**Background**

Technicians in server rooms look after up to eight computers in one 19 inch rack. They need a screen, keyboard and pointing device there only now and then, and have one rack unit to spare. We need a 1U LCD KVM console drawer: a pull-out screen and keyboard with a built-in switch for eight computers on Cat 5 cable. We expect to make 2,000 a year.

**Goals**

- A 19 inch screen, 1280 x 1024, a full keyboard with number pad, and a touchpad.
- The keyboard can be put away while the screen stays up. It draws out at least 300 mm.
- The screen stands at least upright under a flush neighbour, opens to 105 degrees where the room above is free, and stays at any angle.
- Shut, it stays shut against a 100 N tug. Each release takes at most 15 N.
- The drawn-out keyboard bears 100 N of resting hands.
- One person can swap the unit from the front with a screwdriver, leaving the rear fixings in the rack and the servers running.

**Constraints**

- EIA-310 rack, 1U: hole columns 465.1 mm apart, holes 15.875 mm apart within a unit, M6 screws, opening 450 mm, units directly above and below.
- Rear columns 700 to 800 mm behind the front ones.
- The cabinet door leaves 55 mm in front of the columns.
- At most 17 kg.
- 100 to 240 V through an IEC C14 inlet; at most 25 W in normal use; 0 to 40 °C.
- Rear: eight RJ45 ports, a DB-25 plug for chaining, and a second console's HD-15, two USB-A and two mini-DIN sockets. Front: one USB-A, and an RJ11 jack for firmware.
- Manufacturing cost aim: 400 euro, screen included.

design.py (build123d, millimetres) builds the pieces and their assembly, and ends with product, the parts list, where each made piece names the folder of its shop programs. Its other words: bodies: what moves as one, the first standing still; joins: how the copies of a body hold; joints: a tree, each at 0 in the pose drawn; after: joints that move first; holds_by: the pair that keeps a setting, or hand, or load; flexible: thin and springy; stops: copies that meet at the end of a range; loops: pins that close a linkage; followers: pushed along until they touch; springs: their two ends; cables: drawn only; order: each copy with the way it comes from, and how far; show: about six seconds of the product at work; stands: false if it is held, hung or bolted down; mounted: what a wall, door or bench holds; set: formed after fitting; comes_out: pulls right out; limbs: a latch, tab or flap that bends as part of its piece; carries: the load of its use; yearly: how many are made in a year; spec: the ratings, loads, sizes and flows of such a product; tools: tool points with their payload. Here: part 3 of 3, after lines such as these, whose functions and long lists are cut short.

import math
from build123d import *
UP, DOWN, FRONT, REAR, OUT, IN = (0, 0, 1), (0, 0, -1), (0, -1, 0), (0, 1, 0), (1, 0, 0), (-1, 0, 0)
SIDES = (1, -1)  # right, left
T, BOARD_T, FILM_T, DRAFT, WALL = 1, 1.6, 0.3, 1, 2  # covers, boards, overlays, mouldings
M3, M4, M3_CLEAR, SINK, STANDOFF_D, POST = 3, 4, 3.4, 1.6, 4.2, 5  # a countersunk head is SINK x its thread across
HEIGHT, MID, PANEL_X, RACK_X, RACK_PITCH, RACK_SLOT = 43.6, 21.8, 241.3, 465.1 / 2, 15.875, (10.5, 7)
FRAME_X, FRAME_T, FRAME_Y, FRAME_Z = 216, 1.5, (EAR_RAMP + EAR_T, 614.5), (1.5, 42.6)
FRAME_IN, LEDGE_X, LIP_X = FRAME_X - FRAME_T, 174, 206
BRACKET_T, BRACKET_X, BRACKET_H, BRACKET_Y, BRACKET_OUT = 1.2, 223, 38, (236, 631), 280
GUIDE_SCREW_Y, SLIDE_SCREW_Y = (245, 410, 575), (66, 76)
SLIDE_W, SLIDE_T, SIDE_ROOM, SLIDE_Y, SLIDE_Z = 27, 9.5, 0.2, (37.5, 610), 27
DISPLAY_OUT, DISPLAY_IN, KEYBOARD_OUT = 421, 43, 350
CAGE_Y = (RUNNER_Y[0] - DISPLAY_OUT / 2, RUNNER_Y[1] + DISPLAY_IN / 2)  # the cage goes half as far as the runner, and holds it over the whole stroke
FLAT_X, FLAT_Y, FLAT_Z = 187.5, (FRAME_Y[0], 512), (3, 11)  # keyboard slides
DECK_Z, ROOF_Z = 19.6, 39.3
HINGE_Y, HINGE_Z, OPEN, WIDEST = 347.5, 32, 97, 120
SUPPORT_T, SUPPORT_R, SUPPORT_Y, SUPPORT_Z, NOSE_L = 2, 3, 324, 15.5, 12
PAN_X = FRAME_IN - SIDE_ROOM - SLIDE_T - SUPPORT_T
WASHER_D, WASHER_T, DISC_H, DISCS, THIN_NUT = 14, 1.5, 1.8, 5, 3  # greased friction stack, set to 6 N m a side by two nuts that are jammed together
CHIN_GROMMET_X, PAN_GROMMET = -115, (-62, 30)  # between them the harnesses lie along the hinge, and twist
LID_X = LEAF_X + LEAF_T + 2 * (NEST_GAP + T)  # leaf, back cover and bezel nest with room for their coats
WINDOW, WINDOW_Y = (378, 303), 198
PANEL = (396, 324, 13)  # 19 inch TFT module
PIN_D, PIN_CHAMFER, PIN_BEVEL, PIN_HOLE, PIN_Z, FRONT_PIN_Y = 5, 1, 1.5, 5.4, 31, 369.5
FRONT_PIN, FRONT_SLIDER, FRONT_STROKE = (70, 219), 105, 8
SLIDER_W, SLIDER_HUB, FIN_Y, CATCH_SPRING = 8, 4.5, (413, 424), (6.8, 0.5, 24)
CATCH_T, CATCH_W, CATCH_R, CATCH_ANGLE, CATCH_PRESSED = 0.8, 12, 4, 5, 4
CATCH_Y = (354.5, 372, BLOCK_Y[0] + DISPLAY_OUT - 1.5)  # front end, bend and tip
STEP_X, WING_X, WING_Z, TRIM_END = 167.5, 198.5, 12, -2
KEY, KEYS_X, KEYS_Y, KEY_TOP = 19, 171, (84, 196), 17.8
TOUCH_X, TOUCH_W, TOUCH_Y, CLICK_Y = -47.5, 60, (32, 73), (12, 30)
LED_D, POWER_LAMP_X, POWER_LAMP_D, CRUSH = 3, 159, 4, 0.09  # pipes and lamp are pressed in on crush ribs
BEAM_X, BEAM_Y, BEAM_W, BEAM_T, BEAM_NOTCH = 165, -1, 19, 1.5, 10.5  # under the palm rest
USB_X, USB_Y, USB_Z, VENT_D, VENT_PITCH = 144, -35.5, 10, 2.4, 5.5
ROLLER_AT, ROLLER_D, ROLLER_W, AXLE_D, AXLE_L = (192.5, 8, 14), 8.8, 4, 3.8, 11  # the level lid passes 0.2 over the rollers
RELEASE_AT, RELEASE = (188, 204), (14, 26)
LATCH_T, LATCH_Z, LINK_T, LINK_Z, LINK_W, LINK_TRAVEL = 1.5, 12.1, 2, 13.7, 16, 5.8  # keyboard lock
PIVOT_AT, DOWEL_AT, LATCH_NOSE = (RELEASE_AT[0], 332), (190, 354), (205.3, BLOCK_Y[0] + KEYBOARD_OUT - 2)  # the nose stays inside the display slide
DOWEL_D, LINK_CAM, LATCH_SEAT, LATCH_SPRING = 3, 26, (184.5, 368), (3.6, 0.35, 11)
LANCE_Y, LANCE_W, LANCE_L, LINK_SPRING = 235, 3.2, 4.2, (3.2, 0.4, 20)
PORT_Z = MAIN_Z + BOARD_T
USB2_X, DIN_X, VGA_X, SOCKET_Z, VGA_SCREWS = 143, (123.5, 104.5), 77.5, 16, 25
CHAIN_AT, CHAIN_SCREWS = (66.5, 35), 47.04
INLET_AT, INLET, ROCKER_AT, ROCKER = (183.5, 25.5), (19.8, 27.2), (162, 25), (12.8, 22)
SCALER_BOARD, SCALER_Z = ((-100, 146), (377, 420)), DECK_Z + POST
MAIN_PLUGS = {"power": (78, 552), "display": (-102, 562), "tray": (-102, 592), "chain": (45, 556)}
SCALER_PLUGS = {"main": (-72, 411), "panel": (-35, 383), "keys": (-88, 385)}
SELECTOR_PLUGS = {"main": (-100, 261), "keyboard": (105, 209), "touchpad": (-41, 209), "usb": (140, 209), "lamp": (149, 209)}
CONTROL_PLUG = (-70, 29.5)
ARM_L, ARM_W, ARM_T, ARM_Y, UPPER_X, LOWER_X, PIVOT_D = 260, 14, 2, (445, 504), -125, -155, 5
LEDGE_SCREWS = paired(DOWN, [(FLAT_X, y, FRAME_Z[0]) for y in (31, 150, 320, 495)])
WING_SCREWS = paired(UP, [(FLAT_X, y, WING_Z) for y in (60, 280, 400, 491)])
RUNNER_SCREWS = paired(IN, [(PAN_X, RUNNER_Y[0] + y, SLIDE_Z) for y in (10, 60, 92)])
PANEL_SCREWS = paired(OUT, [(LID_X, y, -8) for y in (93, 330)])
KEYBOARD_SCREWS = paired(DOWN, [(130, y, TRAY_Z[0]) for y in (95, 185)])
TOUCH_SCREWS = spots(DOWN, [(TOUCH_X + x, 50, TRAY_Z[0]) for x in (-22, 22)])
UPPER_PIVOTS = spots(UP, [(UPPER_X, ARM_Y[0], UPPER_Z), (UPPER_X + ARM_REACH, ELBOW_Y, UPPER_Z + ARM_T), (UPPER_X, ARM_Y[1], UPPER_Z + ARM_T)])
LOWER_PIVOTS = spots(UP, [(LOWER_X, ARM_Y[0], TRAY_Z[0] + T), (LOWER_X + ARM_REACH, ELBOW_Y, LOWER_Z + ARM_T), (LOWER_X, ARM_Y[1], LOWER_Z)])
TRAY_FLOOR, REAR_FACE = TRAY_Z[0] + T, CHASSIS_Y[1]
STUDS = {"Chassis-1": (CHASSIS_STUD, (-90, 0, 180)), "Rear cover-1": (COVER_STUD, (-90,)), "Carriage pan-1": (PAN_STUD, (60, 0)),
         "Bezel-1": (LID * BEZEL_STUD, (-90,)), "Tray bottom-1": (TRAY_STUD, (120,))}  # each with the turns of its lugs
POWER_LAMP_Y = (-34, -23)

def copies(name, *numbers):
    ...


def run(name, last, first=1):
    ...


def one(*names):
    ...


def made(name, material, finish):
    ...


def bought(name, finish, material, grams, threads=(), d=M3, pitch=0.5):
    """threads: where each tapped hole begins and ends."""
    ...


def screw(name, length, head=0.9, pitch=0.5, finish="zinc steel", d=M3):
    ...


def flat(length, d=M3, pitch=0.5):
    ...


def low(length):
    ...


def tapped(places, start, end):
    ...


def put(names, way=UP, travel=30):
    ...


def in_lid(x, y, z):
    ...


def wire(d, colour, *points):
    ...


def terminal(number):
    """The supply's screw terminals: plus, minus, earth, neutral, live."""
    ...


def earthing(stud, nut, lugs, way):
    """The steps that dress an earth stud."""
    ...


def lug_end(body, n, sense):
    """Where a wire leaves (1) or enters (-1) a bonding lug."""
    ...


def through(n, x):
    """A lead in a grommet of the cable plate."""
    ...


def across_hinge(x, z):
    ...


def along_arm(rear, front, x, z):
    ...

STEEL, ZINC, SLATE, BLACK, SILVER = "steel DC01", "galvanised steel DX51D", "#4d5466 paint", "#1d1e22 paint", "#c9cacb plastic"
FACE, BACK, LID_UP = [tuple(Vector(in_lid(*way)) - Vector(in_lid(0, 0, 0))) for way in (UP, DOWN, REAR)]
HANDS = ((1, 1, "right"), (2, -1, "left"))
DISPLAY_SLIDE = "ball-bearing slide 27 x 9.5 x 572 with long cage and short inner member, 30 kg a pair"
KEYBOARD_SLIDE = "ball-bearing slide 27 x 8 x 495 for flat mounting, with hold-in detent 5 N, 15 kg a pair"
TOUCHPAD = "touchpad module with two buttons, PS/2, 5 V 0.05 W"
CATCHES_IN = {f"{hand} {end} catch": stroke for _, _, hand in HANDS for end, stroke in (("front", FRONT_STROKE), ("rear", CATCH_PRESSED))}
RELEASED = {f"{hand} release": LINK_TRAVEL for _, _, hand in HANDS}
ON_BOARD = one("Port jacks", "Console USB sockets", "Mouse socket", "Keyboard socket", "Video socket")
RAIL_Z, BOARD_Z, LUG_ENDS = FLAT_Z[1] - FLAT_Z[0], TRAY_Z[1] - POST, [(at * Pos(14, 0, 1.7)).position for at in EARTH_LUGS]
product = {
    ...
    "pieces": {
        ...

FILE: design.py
        **made("Carriage pan", STEEL, BLACK), **made("Carriage cover", STEEL, "#2b2d35 paint"), **made("Lamp lens", "PC", "clear"),
        **made("Hinge bolt", "steel C45", "blackened steel"), **made("Friction washer", "phosphor bronze", "phosphor bronze"), **made("Hinge leaf", "steel C45", "blackened steel"),
        **made("Bezel", STEEL, SLATE), **made("Back cover", STEEL, "#2b2d35 paint"), **made("Handle", "ABS", "#55585f plastic"),
        **made("Front lock pin", "free-cutting steel 11SMnPb30", "nickel"), **made("Rear catch", "stainless spring steel 301", "stainless steel"),
        **made("Stop cam", "steel C45", "blackened steel"), **made("Latch spring", "stainless steel 304", "stainless steel"),

        **made("Catch slider", "acetal (POM)", "#303136 plastic"), **made("Catch spring", "stainless steel 304", "stainless steel"),
        **made("Glide strip", "PET", "#4e4e50 plastic"), **made("Control overlay", "PC", SILVER), **made("Control keypad", "silicone", "#9d9cb0 plastic"),
        **made("Tray bottom", ZINC, "zinc steel"), **made("Palm beam", ZINC, "zinc steel"), **made("Tray housing", STEEL, SLATE), **made("Front trim", "ABS", "#8e9196 plastic"),
        **made("Palm pad", "PC", "#6b6c72 plastic"), **made("Selector overlay", "PC", SILVER), **made("Selector keypad", "silicone", "#e2e2e4 plastic"),
        **made("Roller", "acetal (POM)", "#303136 plastic"), "Release button": {"folder": "release_button", "material": "ABS", "finish": "#58595d plastic", "set": True},
        **made("Lock link", ZINC, "zinc steel"), **made("Lock latch", ZINC, "zinc steel"), **made("Link spring", "stainless steel 304", "stainless steel"),
        **made("Tapped arm link", ZINC, "zinc steel"), **made("Plain arm link", ZINC, "zinc steel"),
        **made("Main board", "FR4", "green"), **made("Scaler board", "FR4", "green"), **made("Control board", "FR4", "green"), **made("Selector board", "FR4", "green"),
        "Display slide rail": bought(DISPLAY_SLIDE, "zinc steel", "steel", 200), "Display slide cage": bought(DISPLAY_SLIDE, "zinc steel", "steel", 60),
        "Display slide runner": bought(DISPLAY_SLIDE, "zinc steel", "steel", 45, [[(0, p.position.Y, SLIDE_T + SIDE_ROOM - z) for z in (0, 4)] for p in RUNNER_SCREWS[:3]], M4, 0.7),
        "Keyboard slide rail": bought(KEYBOARD_SLIDE, "zinc steel", "steel", 190, [((0, p.position.Y, 0), (0, p.position.Y, 3.5)) for p in LEDGE_SCREWS[:4]]),
        "Keyboard slide runner": bought(KEYBOARD_SLIDE, "zinc steel", "steel", 160, [((0, p.position.Y, RAIL_Z), (0, p.position.Y, RAIL_Z - 3)) for p in WING_SCREWS[:4]]),
        "LCD panel": bought("19 inch TFT LCD module 1280 x 1024, LED backlight with driver, 12 V 12 W", "#1c1c1e plastic", "glass", 1700, tapped(PANEL_SCREWS, LID_X - PANEL[0] / 2, 10)),
        "Keyboard": bought("low-profile keyboard module with number pad, PS/2, 5 V 0.1 W", "#35363a plastic", "ABS", 330, tapped([Pos(0, 0, -TRAY_FLOOR) * p for p in KEYBOARD_SCREWS], 1, 7)),
        "Touchpad": bought(TOUCHPAD, "#35353e plastic", "ABS", 25, tapped([Pos(0, 0, -TRAY_FLOOR) * p for p in TOUCH_SCREWS], 1, 7)),
        "Touchpad buttons": bought(TOUCHPAD, "#b9c4d2 plastic", "ABS", 2),
        "Front USB socket": bought("USB-A socket with lead", "nickel", "PBT", 8, [((s * 11, -17.5, -4), (s * 11, -17.5, 3.2)) for s in SIDES]),
        "Station display": bought("two-digit LED display module with I2C driver, 3.3 V 0.05 W", "#3a2a28 plastic", "PBT", 1),
        "Upgrade jack": bought("RJ11 jack, sink mount", "black plastic", "PBT", 2),
        "Upgrade switch": bought("slide switch SPDT 12 V 0.1 A", "black plastic", "PBT", 0.3),
        "Port jacks": bought("RJ45 jack 1 x 8, shielded", "nickel", "PBT", 35),
        "Console USB sockets": bought("USB-A socket, stacked pair", "nickel", "PBT", 5),
        "Mouse socket": bought("mini-DIN socket 6-pin, green", "#1f9a6a plastic", "PBT", 4),
        "Keyboard socket": bought("mini-DIN socket 6-pin, purple", "#7468b8 plastic", "PBT", 4),
        "Video socket": bought("D-sub HD-15 socket, right angle", "#2f55b5 plastic", "PBT", 8, [((s * VGA_SCREWS / 2, 0, 0), (s * VGA_SCREWS / 2, -6, 0)) for s in SIDES]),
        "Chain plug": bought("D-sub DB-25 plug for ribbon cable", "nickel", "PBT", 12, [((s * CHAIN_SCREWS / 2, 0, 0), (s * CHAIN_SCREWS / 2, -6, 0)) for s in SIDES]),
        "Mains inlet": bought("IEC 60320 C14 inlet 250 V 10 A, snap-in, insulated terminals", "black plastic", "PA6-GF30 V0", 10),
        "Mains switch": bought("rocker switch 250 V 6 A, snap-in, insulated terminals", "black plastic", "PA6-GF30 V0", 5),
        "Power supply": bought("enclosed power supply 100-240 V to 12 V 40 W with input fuse and terminal cover", "aluminium", "aluminium", 200, [((x, 0, 0), (x, 0, 5)) for x in (-27.5, 27.5)]),
        "Grommet": bought("split rubber grommet 10 x 7 for 1 mm sheet", "black rubber", "rubber", 0.3),
        "Disc spring": bought("disc spring washer DIN 6796 M6, 2.0 high free", "blackened steel", "spring steel", 1.4),
        "Arm washer": {**bought("curved spring washer 5.3 x 10 x 0.3, 0.9 high free", "blackened steel", "spring steel", 0.15), "flexible": True},
        "Toothed washer": bought("toothed lock washer DIN 6798 A4.3", "zinc steel", "spring steel", 0.2),
        "Bonding washer": bought("toothed lock washer DIN 6798 A3.2", "zinc steel", "spring steel", 0.05),
        "Earth lug": bought("ring terminal M4, crimped", "tin", "copper", 1),
        "Light pipe": bought("press-in light pipe 3 x 4 with crush ribs", "clear", "PC", 0.05),
        "Power lamp": bought("press-in LED indicator 4 mm with crush ribs, resistor and two leads, 5 V 0.05 W", "#3f8f55 plastic", "PC", 1),
        "Hinge nut": {"bought": "ISO4035 M6"}, "Hinge lock nut": {"bought": "ISO7040 M6"},
        "Earth stud": {"bought": "STUD M4x10"}, "Earth nut": {"bought": "ISO4032 M4"}, "Latch dowel": {"bought": "ISO2338 3x4"},
        **{f"{name} standoff": {"bought": "STANDOFF M3x5"} for name in ("Main", "Scaler", "Wing", "Control", "Selector")}, "Housing standoff": {"bought": "STANDOFF M3x11"},
        "Runner screw": {"bought": "ISO7380 M4x6"}, "Trim screw": {"bought": "TAPPING 2.9x9.5"},
        **{f"{name} screw": {"bought": "ISO7045 M3x5"} for name in ("Main board", "Scaler", "Control", "Selector", "Module", "Ground")},
        **{f"{name} screw": flat(4) for name in ("Guide", "Plate", "Cover", "Supply", "Carriage", "Wing", "Housing")},
        "Panel screw": flat(8), "Corner screw": flat(8), "Tab screw": flat(2.5), "Slide screw": flat(3), "Leaf screw": flat(5), "Ear screw": flat(8, M4, 0.7), "Cam screw": flat(6, M4, 0.7),
        "Catch screw": low(3), "Foot screw": low(4), "Ledge screw": low(5), "Chassis screw": low(5),
        **{f"{name} screw": screw("countersunk thread-forming screw 3x8, small head, cross recess", 8, pitch=-1.3) for name in ("Arch", "Handle")},
        "Jack screw": screw("D-sub hexagon jack screw M3x5", 5, 0, finish="nickel"),
        "Arm pivot screw": screw("low-head shoulder screw M3x2, shoulder 5 x 2.5, cross recess, thread lock", 2, 0),
    },
    "bodies": {
        "frame": one("Right frame"),
        "carriage": one("Right support", "Left support", "Carriage pan", "Carriage cover", "Scaler board", "Lamp lens", "Grommet", "Arm pivot screw", "Arm washer")
        + run("Display slide runner", 2) + run("Runner screw", 6) + run("Carriage screw", 10) + run("Scaler standoff", 4) + run("Scaler screw", 4)
        + run("Hinge bolt", 2) + run("Friction washer", 4) + run("Disc spring", 2 * DISCS) + run("Hinge nut", 2) + run("Hinge lock nut", 2) + run("Rear catch", 2) + run("Catch screw", 4)
        + ["Earth stud-4", "Toothed washer-4", "Earth lug-7", "Earth lug-8", "Earth nut-5"],
        "lid": one("Bezel", "Back cover", "LCD panel", "Handle", "Control overlay", "Control keypad", "Control board", "Upgrade jack", "Upgrade switch") + ["Grommet-2"]
        + run("Hinge leaf", 2) + run("Leaf screw", 6) + run("Panel screw", 4) + run("Arch screw", 5) + run("Handle screw", 4) + run("Glide strip", 2)
        + run("Control standoff", 4) + run("Control screw", 4) + run("Catch spring", 2) + run("Stop cam", 2) + run("Cam screw", 2)
        + ["Earth stud-5", "Toothed washer-5", "Earth lug-9", "Earth nut-6"],
        "tray": one("Tray bottom", "Palm beam", "Tray housing", "Front trim", "Keyboard", "Touchpad", "Touchpad buttons", "Front USB socket", "Palm pad", "Selector overlay",
                    "Selector keypad", "Selector board", "Station display", "Power lamp") + ["Arm pivot screw-4", "Arm washer-4", "Earth stud-6", "Toothed washer-6", "Earth lug-10", "Earth nut-7"]
        + run("Keyboard slide runner", 2) + run("Wing screw", 8) + run("Corner screw", 2) + run("Housing screw", 7) + run("Housing standoff", 3) + run("Wing standoff", 4) + run("Trim screw", 3)
        + run("Module screw", 10) + run("Selector standoff", 6) + run("Selector screw", 6) + run("Link spring", 2) + run("Latch spring", 2) + run("Light pipe", 3),
        "upper front link": ["Tapped arm link-1", "Arm pivot screw-2", "Arm washer-2"], "upper rear link": ["Plain arm link-1"],
        "lower rear link": ["Tapped arm link-2", "Arm pivot screw-5", "Arm washer-5"], "lower front link": ["Plain arm link-2"],
        **{f"{hand} {body}": names for n, _, hand in HANDS for body, names in (
            ("bracket", [f"Rear bracket-{n}"]), ("roller", [f"Roller-{n}"]),
            ("cage", [f"Display slide cage-{n}"]), ("front pin", [f"Front lock pin-{n}", f"Catch slider-{n}"]),
            ("link", [f"Lock link-{n}", f"Release button-{n}"]), ("latch", [f"Lock latch-{n}", f"Latch dowel-{n}"]))},
    },
    "joins": [
        *[[post, sheet, "press"] for name, count, sheet in (("Main", 6, "Chassis-1"), ("Scaler", 4, "Carriage pan-1"), ("Control", 4, "Bezel-1"),
          ("Selector", 6, "Tray housing-1"), ("Housing", 3, "Tray bottom-1"), ("Wing", 4, "Tray bottom-1")) for post in run(f"{name} standoff", count)],
        *[[name, "Main board-1", "solder"] for name in ON_BOARD],
        ["Upgrade jack-1", "Control board-1", "solder"], ["Upgrade switch-1", "Control board-1", "solder"], ["Station display-1", "Selector board-1", "solder"],
        *[[f"Earth stud-{n}", sheet, "press"] for n, sheet in enumerate(["Chassis-1", *STUDS], 1)],
        *[[pipe, "Tray housing-1", "press"] for pipe in run("Light pipe", 3)], ["Power lamp-1", "Front trim-1", "press"],
        ["Mains inlet-1", "Chassis-1", "snap"], ["Mains switch-1", "Chassis-1", "snap"],
        ["Lamp lens-1", "Carriage cover-1", "glue"], ["Control overlay-1", "Bezel-1", "glue"],
        ["Selector overlay-1", "Tray housing-1", "glue"], ["Palm pad-1", "Tray housing-1", "glue"],
        *[join for n, _, _ in HANDS for join in (
            [f"Glide strip-{n}", "Bezel-1", "glue"], [f"Front lock pin-{n}", f"Catch slider-{n}", "press"],
            [f"Release button-{n}", f"Lock link-{n}", "stake"], [f"Latch dowel-{n}", f"Lock latch-{n}", "press"])],
    ],
    "joints": [  # keys, buttons and switches have no joints of their own
        # The lock pins hold the display stowed, the rear catches hold it out, the latches hold the keyboard out; listed only under "after"
        {"name": "display", "type": "slide", "on": "frame", "moves": "carriage", "at": [0, HINGE_Y, SLIDE_Z], "axis": FRONT, "range": [-DISPLAY_IN, DISPLAY_OUT],
         "after": {"screen": OPEN, **CATCHES_IN}},
        # 120 degrees need room above the drawer (98 under a flush unit); all four washers rub, pressed by the disc springs
        {"name": "screen", "type": "hinge", "on": "carriage", "moves": "lid", "at": [0, HINGE_Y, HINGE_Z], "axis": OUT, "range": [OPEN - WIDEST, OPEN],
         "holds_by": ["Friction washer-2", "Hinge leaf-1"]},
        # Pulled first, the keyboard takes the unlocked display along by its linking plates; here the display goes first
        {"name": "keyboard", "type": "slide", "on": "frame", "moves": "tray", "at": [0, KEYS_Y[1], FLAT_Z[1]], "axis": FRONT, "range": [0, KEYBOARD_OUT],
         "after": {"display": DISPLAY_OUT, **RELEASED}},
        {"name": "upper arm", "type": "hinge", "on": "frame", "moves": "upper rear link", "at": UPPER_PIVOTS[2].position, "axis": DOWN},
        {"name": "upper elbow", "type": "hinge", "on": "upper rear link", "moves": "upper front link", "at": UPPER_PIVOTS[1].position, "axis": UP},
        {"name": "lower arm", "type": "hinge", "on": "frame", "moves": "lower rear link", "at": LOWER_PIVOTS[2].position, "axis": DOWN},
        {"name": "lower elbow", "type": "hinge", "on": "lower rear link", "moves": "lower front link", "at": LOWER_PIVOTS[1].position, "axis": UP},
        *[joint for _, s, hand in HANDS for joint in (
            {"name": f"{hand} front catch", "type": "slide", "on": "lid", "moves": f"{hand} front pin", "at": in_lid(s * FRONT_SLIDER, FRONT_PIN_Y, DECK_Z - PIN_Z),
             "axis": [-s, 0, 0], "range": [0, FRONT_STROKE]},
            {"name": f"{hand} cage", "type": "slide", "on": "frame", "moves": f"{hand} cage", "at": [s * FRAME_IN, CAGE_Y[0], SLIDE_Z], "axis": FRONT,
             "range": [-DISPLAY_IN / 2, DISPLAY_OUT / 2]},
            {"name": f"{hand} release", "type": "slide", "on": "tray", "moves": f"{hand} link", "at": [s * RELEASE_AT[0], RELEASE_AT[1], LINK_Z], "axis": FRONT, "range": [0, LINK_TRAVEL]},
            {"name": f"{hand} latch", "type": "hinge", "on": "tray", "moves": f"{hand} latch", "at": [s * PIVOT_AT[0], PIVOT_AT[1], LATCH_Z], "axis": [0, 0, s], "range": [0, 8]},
            {"name": f"{hand} roller", "type": "hinge", "on": "tray", "moves": f"{hand} roller", "at": [s * ROLLER_AT[0], *ROLLER_AT[1:]], "axis": OUT},
            {"name": f"{hand} bracket", "type": "slide", "on": "frame", "moves": f"{hand} bracket", "at": [s * FRAME_X, GUIDE_SCREW_Y[1], MID], "axis": REAR,
             "range": [0, BRACKET_OUT], "comes_out": True})],
    ],
    "stops": [
        {"joint": "display", "at": DISPLAY_OUT, "between": ["Display slide runner-1", "Display slide rail-1"]},
        {"joint": "display", "at": -DISPLAY_IN, "between": ["Display slide runner-1", "Display slide rail-1"]},
        {"joint": "keyboard", "at": 0, "between": ["Keyboard slide runner-1", "Keyboard slide rail-1"]},
        {"joint": "keyboard", "at": KEYBOARD_OUT, "between": ["Keyboard slide runner-1", "Keyboard slide rail-1"]},
        {"joint": "screen", "at": OPEN, "between": ["Stop cam-1", "Right support-1"]},
        {"joint": "screen", "at": OPEN - WIDEST, "between": ["Hinge leaf-1", "Right support-1"]},
        *[{"joint": f"{hand} {joint}", "at": at, "between": pair} for n, _, hand in HANDS for joint, stroke, pair in (
            ("front catch", FRONT_STROKE, [f"Catch slider-{n}", "Handle-1"]), ("release", LINK_TRAVEL, [f"Lock link-{n}", f"Wing standoff-{n + 2}"])) for at in (0, stroke)],
    ],
    "loops": [
        {"between": ["upper front link", "carriage"], "at": UPPER_PIVOTS[0].position, "axis": UP},
        {"between": ["lower front link", "tray"], "at": LOWER_PIVOTS[0].position, "axis": UP},
    ],
    "followers": [{"joint": f"{hand} latch", "between": [f"Latch dowel-{n}", f"Lock link-{n}"], "toward": -1} for n, _, hand in HANDS],
    "limbs": [{"name": f"{hand} rear catch", "of": f"Rear catch-{n}", "box": [[-1, CATCH_Y[1], -CATCH_W], [CATCH_W, CATCH_Y[2] + 1, CATCH_W]],
               "at": [s * (PAN_X + SUPPORT_T + CATCH_T / 2), CATCH_Y[1], SLIDE_Z], "axis": [0, 0, s], "range": [0, CATCH_PRESSED]} for n, s, hand in HANDS],

    "springs": [spring for n, s, hand in HANDS for spring in (
        {"copy": f"Latch spring-{n}", "from": ["tray", [s * (LATCH_SEAT[0] + T / 2), LATCH_SEAT[1], WING_Z + 2]],
         "to": [f"{hand} latch", [s * (LATCH_SEAT[0] + T / 2 + LATCH_SPRING[2]), LATCH_SEAT[1], WING_Z + 2]]},
        {"copy": f"Catch spring-{n}", "from": ["lid", in_lid(s * (FRONT_SLIDER - SLIDER_W / 2 - CATCH_SPRING[2]), FRONT_PIN_Y, DECK_Z - PIN_Z)],
         "to": [f"{hand} front pin", in_lid(s * (FRONT_SLIDER - SLIDER_W / 2), FRONT_PIN_Y, DECK_Z - PIN_Z)]},
        {"copy": f"Link spring-{n}", "from": ["tray", [s * RELEASE_AT[0], LANCE_Y + T / 2, WING_Z + 2]],
         "to": [f"{hand} link", [s * RELEASE_AT[0], LANCE_Y + T / 2 + LINK_SPRING[2], WING_Z + 2]]})],
    "cables": [
        wire(2.4, "brown", ("frame", (INLET_AT[0] - 2, REAR_FACE - 25, INLET_AT[1] + 7), FRONT), ("frame", (ROCKER_AT[0], REAR_FACE - 20, ROCKER_AT[1] + 4), REAR)),
        wire(2.4, "brown", ("frame", (ROCKER_AT[0], REAR_FACE - 20, ROCKER_AT[1] - 4), FRONT), ("frame", (168, 578, 27), FRONT), ("frame", terminal(4), DOWN)),
        wire(2.4, "blue", ("frame", (INLET_AT[0] - 2, REAR_FACE - 25, INLET_AT[1] - 7), FRONT), ("frame", (183, 566, 27), FRONT), ("frame", terminal(3), DOWN)),
        wire(2.4, "green", ("frame", (INLET_AT[0] + 2, REAR_FACE - 25, INLET_AT[1]), FRONT), ("frame", (190, 582, 15), DOWN), ("frame", LUG_ENDS[0], IN)),
        wire(2.4, "green", ("frame", LUG_ENDS[1], OUT), ("frame", (188, 560, 18), FRONT), ("frame", (182, 545, 27), IN), ("frame", terminal(2), DOWN)),
        *[wire(2, colour, ("frame", terminal(i), UP), ("frame", (150, 530 + 6 * i, 36), IN), ("frame", (95, 545 + 3 * i, 35), IN),
               ("frame", (MAIN_PLUGS["power"][0] + 2.5 * i - 1.25, MAIN_PLUGS["power"][1], PORT_Z + 1), DOWN)) for i, colour in enumerate(("red", "black"))],

        wire(4, "grey", ("frame", (CHAIN_AT[0], REAR_FACE - 10, CHAIN_AT[1]), FRONT), ("frame", (*MAIN_PLUGS["chain"], PORT_Z + 1), DOWN)),
        wire(5, "black", ("frame", (*MAIN_PLUGS["display"], PORT_Z + 1), UP), through(2, 1), *along_arm("upper rear link", "upper front link", UPPER_X, 30),
             ("carriage", (UPPER_X, 430, 30), FRONT), ("carriage", (-90, 412, 35), OUT), ("carriage", (*SCALER_PLUGS["main"], SCALER_Z + BOARD_T + 1), DOWN)),
        wire(4, "black", ("frame", (*MAIN_PLUGS["tray"], PORT_Z + 1), UP), ("frame", (-135, 570, 20), FRONT), through(3, 1.2),
             *along_arm("lower rear link", "lower front link", LOWER_X, 13), ("tray", (LOWER_X, 425, 12), FRONT), ("tray", (-145, 320, 10), FRONT),
             ("tray", (*SELECTOR_PLUGS["main"], BOARD_Z + 1), FRONT)),
        *[wire(3, "black", ("carriage", (*SCALER_PLUGS[plug], SCALER_Z + BOARD_T + 1), UP), ("carriage", (PAN_GROMMET[0] + x, 385, 33), FRONT), *across_hinge(x, -1), *end)
          for plug, x, end in (("panel", 1.6, [("lid", in_lid(-112, WINDOW_Y - PANEL[1] / 2, -10), LID_UP)]),
                               ("keys", -1.6, [("lid", in_lid(-95, 28, -12), OUT), ("lid", in_lid(*CONTROL_PLUG, -POST - 1), FACE)]))],
        # Bonds from the chassis to cover, carriage and tray, and from the carriage to the bezel
        wire(2.4, "green", lug_end("frame", 1, 1), ("frame", (-142, 582, 25), UP), lug_end("frame", 3, -1)),
        wire(2, "green", lug_end("frame", 0, 1), through(2, -2.5), *along_arm("upper rear link", "upper front link", UPPER_X, 34), ("carriage", (UPPER_X - 5, 430, 33), FRONT), lug_end("carriage", 4, -1)),
        wire(2, "green", lug_end("frame", 2, 1), ("frame", (-180, 560, 12), FRONT), through(3, -2), *along_arm("lower rear link", "lower front link", LOWER_X, 16),
             ("tray", (LOWER_X + 4, 425, 12), FRONT), lug_end("tray", 7, -1)),
        wire(2, "green", lug_end("carriage", 5, 1), ("carriage", (-95, 395, 35), OUT), *across_hinge(0, 2), ("lid", in_lid(-119, 33, -7), IN), lug_end("lid", 6, -1)),
        *[wire(1, colour, ("tray", (POWER_LAMP_X + x, POWER_LAMP_Y[1], USB_Z), REAR), *[("tray", (USB_X + 1.9 + x, y, BEAM_NOTCH + 1.7), REAR) for y in (BEAM_Y - BEAM_W / 2, BEAM_Y + BEAM_W)],
               *[("tray", (SELECTOR_PLUGS["lamp"][0] + x, y, z), REAR) for y, z in ((KEYS_Y[0] - 4, 7.5), (KEYS_Y[1], 7.5), (SELECTOR_PLUGS["lamp"][1], BOARD_Z + 1))])
          for x, colour in ((-0.5, "red"), (0.5, "black"))],
        wire(1.6, "grey", ("tray", (SELECTOR_PLUGS["keyboard"][0], KEYS_Y[1] + 4, BOARD_Z + 1), REAR), ("tray", (*SELECTOR_PLUGS["keyboard"], BOARD_Z + 1), REAR)),
        *[wire(1.6, "grey", *[("tray", at, REAR) for at in start], ("tray", (x, KEYS_Y[0] - 4, 7.5), REAR), ("tray", (x, KEYS_Y[1], 7.5), REAR), ("tray", (x, KEYS_Y[1] + 6, 11), UP),
               ("tray", (x, y, BOARD_Z + 1), REAR))
          for start, (x, y) in (([(SELECTOR_PLUGS["touchpad"][0], TOUCH_Y[1] + 3, 7.5)], SELECTOR_PLUGS["touchpad"]),
                                ([(USB_X, y, BEAM_NOTCH + 1.7) for y in (USB_Y + 22, BEAM_Y + BEAM_W)], SELECTOR_PLUGS["usb"]))],
    ],
    "order": [
        *[step for n, s, hand in HANDS for step in (
            {"group": f"{hand} side", "steps": [
                {"put": one(f"{hand.title()} frame")}, put([f"Front ear-{n}"], FRONT, 40), put([f"Positioning block-{n}"], (-s, 0, 0), 45),
                put(run("Ear screw", 2 * n, 2 * n - 1), (s, 0, 0)), put([f"Foot screw-{n}"], DOWN),
                put([f"Display slide {part}-{n}" for part in ("rail", "cage", "runner")], (-s, 0, 0), 50),
                put([f"Bracket guide-{n}"], (s, 0, 0)), put(run("Slide screw", 2 * n, 2 * n - 1) + run("Guide screw", 3 * n, 3 * n - 2), (-s, 0, 0), 50)]},
            {"group": f"{hand} hinge", "steps": [
                {"put": one(f"{hand.title()} support")}, put([f"Hinge bolt-{n}"], (s, 0, 0)),
                *[put([name], (-s, 0, 0)) for name in (f"Friction washer-{2 * n - 1}", f"Hinge leaf-{n}", f"Friction washer-{2 * n}",
                                                      *run("Disc spring", DISCS * n, DISCS * (n - 1) + 1), f"Hinge nut-{n}", f"Hinge lock nut-{n}")],
                put([f"Stop cam-{n}"], (s, 0, 0)), put([f"Cam screw-{n}"], (s, 0, 0))]},
            {"group": f"{hand} front bolt", "steps": [{"put": [f"Front lock pin-{n}"]}, put([f"Catch slider-{n}"], (-s, 0, 0), 45), put([f"Catch spring-{n}"], (-s, 0, 0), 40)]},
            {"group": f"{hand} latch", "steps": [{"put": [f"Lock latch-{n}"]}, put([f"Latch dowel-{n}"])]},
            {"group": f"{hand} link", "steps": [{"put": [f"Lock link-{n}"]}, put([f"Release button-{n}"])]})],
        {"group": "selector", "steps": [{"put": one("Selector board")}, put(one("Station display"))]},
        {"group": "housing", "steps": [
            {"put": one("Tray housing")}, put(run("Selector standoff", 6)), put(one("Selector keypad"), DOWN), put(["@selector"], DOWN), put(run("Selector screw", 6), DOWN),
            put(run("Light pipe", 3)), put(one("Selector overlay", "Palm pad"))]},
        {"group": "tray", "steps": [
            {"put": one("Tray bottom")}, put(run("Housing standoff", 3) + run("Wing standoff", 4) + ["Earth stud-6"], DOWN), *earthing(6, 7, [10], UP),
            *[put([f"Keyboard slide rail-{n}", f"Keyboard slide runner-{n}"], DOWN) for n in (1, 2)],
            put(run("Wing screw", 8)), put(one("Keyboard", "Front USB socket", "Palm beam")), put(one("Touchpad", "Touchpad buttons")), put(run("Module screw", 10), DOWN),
            put(one("Front trim"), FRONT, 45), put(run("Trim screw", 3), DOWN), put(one("Power lamp"), FRONT), put(run("Roller", 2)),
            *[put([f"@{hand} {part}"]) for part in ("latch", "link") for _, _, hand in HANDS], put(run("Link spring", 2) + run("Latch spring", 2)),
            put(["@housing"]), put(run("Corner screw", 2) + run("Housing screw", 7))]},
        {"group": "controls", "steps": [{"put": one("Control board")}, put(one("Upgrade jack", "Upgrade switch"), FACE)]},
        {"group": "screen", "steps": [
            {"put": one("Bezel")}, put(run("Control standoff", 4) + ["Earth stud-5"], FACE), *earthing(5, 6, [9], BACK),
            put(["Grommet-2"], [-v for v in LID_UP]), put(one("Control keypad"), BACK), put(["@controls"], BACK),
            put(run("Control screw", 4), BACK), put(one("Control overlay") + run("Glide strip", 2), FACE),
            *[{"put": [f"@{hand} front bolt"], "path": [[-20 * s, 0, 0], [40 * v for v in BACK]]} for _, s, hand in HANDS],
            put(one("Handle"), BACK), put(run("Arch screw", 5), FACE)]},
        {"group": "roof", "steps": [{"put": one("Carriage cover")}, put(one("Lamp lens"), REAR, 120)]},
        {"group": "display", "steps": [
            {"put": one("Carriage pan")}, put(run("Scaler standoff", 4) + ["Earth stud-4"], DOWN), *earthing(4, 5, [7, 8], UP),
            put(["Grommet-1"], FRONT, 50), put(one("Scaler board")), put(run("Scaler screw", 4)),
            put(["@roof"]), put(run("Carriage screw", 8, 5)), put(run("Carriage screw", 10, 9), FRONT),
            *[step for n, s, hand in HANDS for step in (put([f"@{hand} hinge"], (s, 0, 0), 40), put(run("Carriage screw", 2 * n, 2 * n - 1), (s, 0, 0)),
                                                      put([f"Rear catch-{n}"], (s, 0, 0)), put(run("Catch screw", 2 * n, 2 * n - 1), (s, 0, 0)))],
            # The leaves are laid into the open bezel, and the panel between them
            put(["@screen"], FACE, 40), put(one("LCD panel"), BACK), {"put": one("Back cover"), "path": [Vector(BACK) * 9, Vector(LID_UP) * 8, Vector(BACK) * 15, Vector(LID_UP) * 40]},
            *[put(run("Leaf screw", 3 * n, 3 * n - 2) + run("Panel screw", 2 * n, 2 * n - 1), (s, 0, 0)) for n, s, _ in HANDS], put(run("Handle screw", 4), BACK)]},
        {"group": "main board", "steps": [{"put": one("Main board")}, put(ON_BOARD)]},
        {"group": "plate", "steps": [{"put": one("Cable plate")}, put(copies("Grommet", 3, 4), FRONT)]},
        {"group": "cover", "steps": [{"put": one("Rear cover")}, put(["Earth stud-3"]), *earthing(3, 4, [6], DOWN)]},
        {"group": "switch", "steps": [
            {"put": one("Chassis")}, put(run("Main standoff", 6) + run("Earth stud", 2), DOWN), *earthing(2, 3, [3, 4, 5], UP),
            {"put": ["@plate"], "path": [[0, 4, 0], [0, 0, 45]]}, put(run("Plate screw", 2), FRONT),
            {"put": ["@main board"], "path": [[0, -6.5, 0], [0, 0, 6], [0, -9, 0], [0, 0, 40]]}, put(run("Main board screw", 6), UP, 40),
            {"put": one("Chain plug"), "path": [[0, -10, 0], [0, 0, 20]]}, put(run("Jack screw", 4) + one("Mains inlet", "Mains switch", "Ground screw"), REAR),
            put(one("Power supply"), UP, 45), put(run("Supply screw", 2), DOWN), *[put([name], UP, 45) for name in one("Toothed washer", "Earth lug", "Earth nut") + ["Earth lug-2", "Earth nut-2"]]]},
        {"put": ["@tray"]}, put(["@display"], UP, 40),
        *[step for n, s, hand in HANDS for step in (
            put([f"@{hand} side"], (s, 0, 0), 50), put(run("Ledge screw", 4 * n, 4 * n - 3), DOWN), put(run("Runner screw", 3 * n, 3 * n - 2), (-s, 0, 0)))],
        put(["@switch"], REAR, 130), put(run("Bonding washer", 4), DOWN), put(run("Chassis screw", 4), DOWN),
        *[{"put": [name], "path": [[0, 0, 3], [0, y, 0], [0, 0, 45]]} for name, y in (("Tapped arm link-2", -18), ("Plain arm link-2", 16))],
        put(run("Arm washer", 6, 4), UP, 45), put(run("Arm pivot screw", 6, 4), UP, 45),
        put(["Tapped arm link-1"]), {"put": ["Plain arm link-1"], "path": [[0, 0, 3], [0, -14, 0], [0, 0, 30]]}, put(run("Arm washer", 3)), put(run("Arm pivot screw", 3)),
        put(["@cover"]), put(run("Tab screw", 2) + run("Cover screw", 3)), put(run("Rear bracket", 2), REAR, 400),
    ],
    "show": [
        {"move": {"screen": OPEN}, "seconds": 1}, {"move": {**CATCHES_IN, **RELEASED}, "seconds": 0.3},
        {"move": {"display": DISPLAY_OUT, **{f"{hand} cage": DISPLAY_OUT / 2 for _, _, hand in HANDS}}, "seconds": 1.2},
        {"move": dict.fromkeys(CATCHES_IN, 0), "seconds": 0.2}, {"move": {"screen": 0}, "seconds": 1}, {"move": {"keyboard": KEYBOARD_OUT}, "seconds": 1.2},
        {"move": dict.fromkeys(RELEASED, 0), "seconds": 0.2}, {"light": True, "seconds": 1},
    ],
    "carries": [{"on": one("Tray housing"), "newtons": 100}],
    "stands": False,
    "mounted": run("Front ear", 2) + run("Rear bracket", 2),
    "spec": {
        "size": [2 * PANEL_X, None, None], "grams": 15350, "volts": 230, "watts": 21, "ambient": 40, "celsius": [-20, 60],  # it runs to 40 C, and is stored to 60
        "mates": [["Front ear-1", "rack 19 1U"], ["Mains inlet-1", "C14"], ["Port jacks-1", "RJ45 jack"]],
        "swap": {"pull": FRONT, "grip": "Handle-1", "tools": True},  # locked shut, once the rack's own screws are out
    },
}
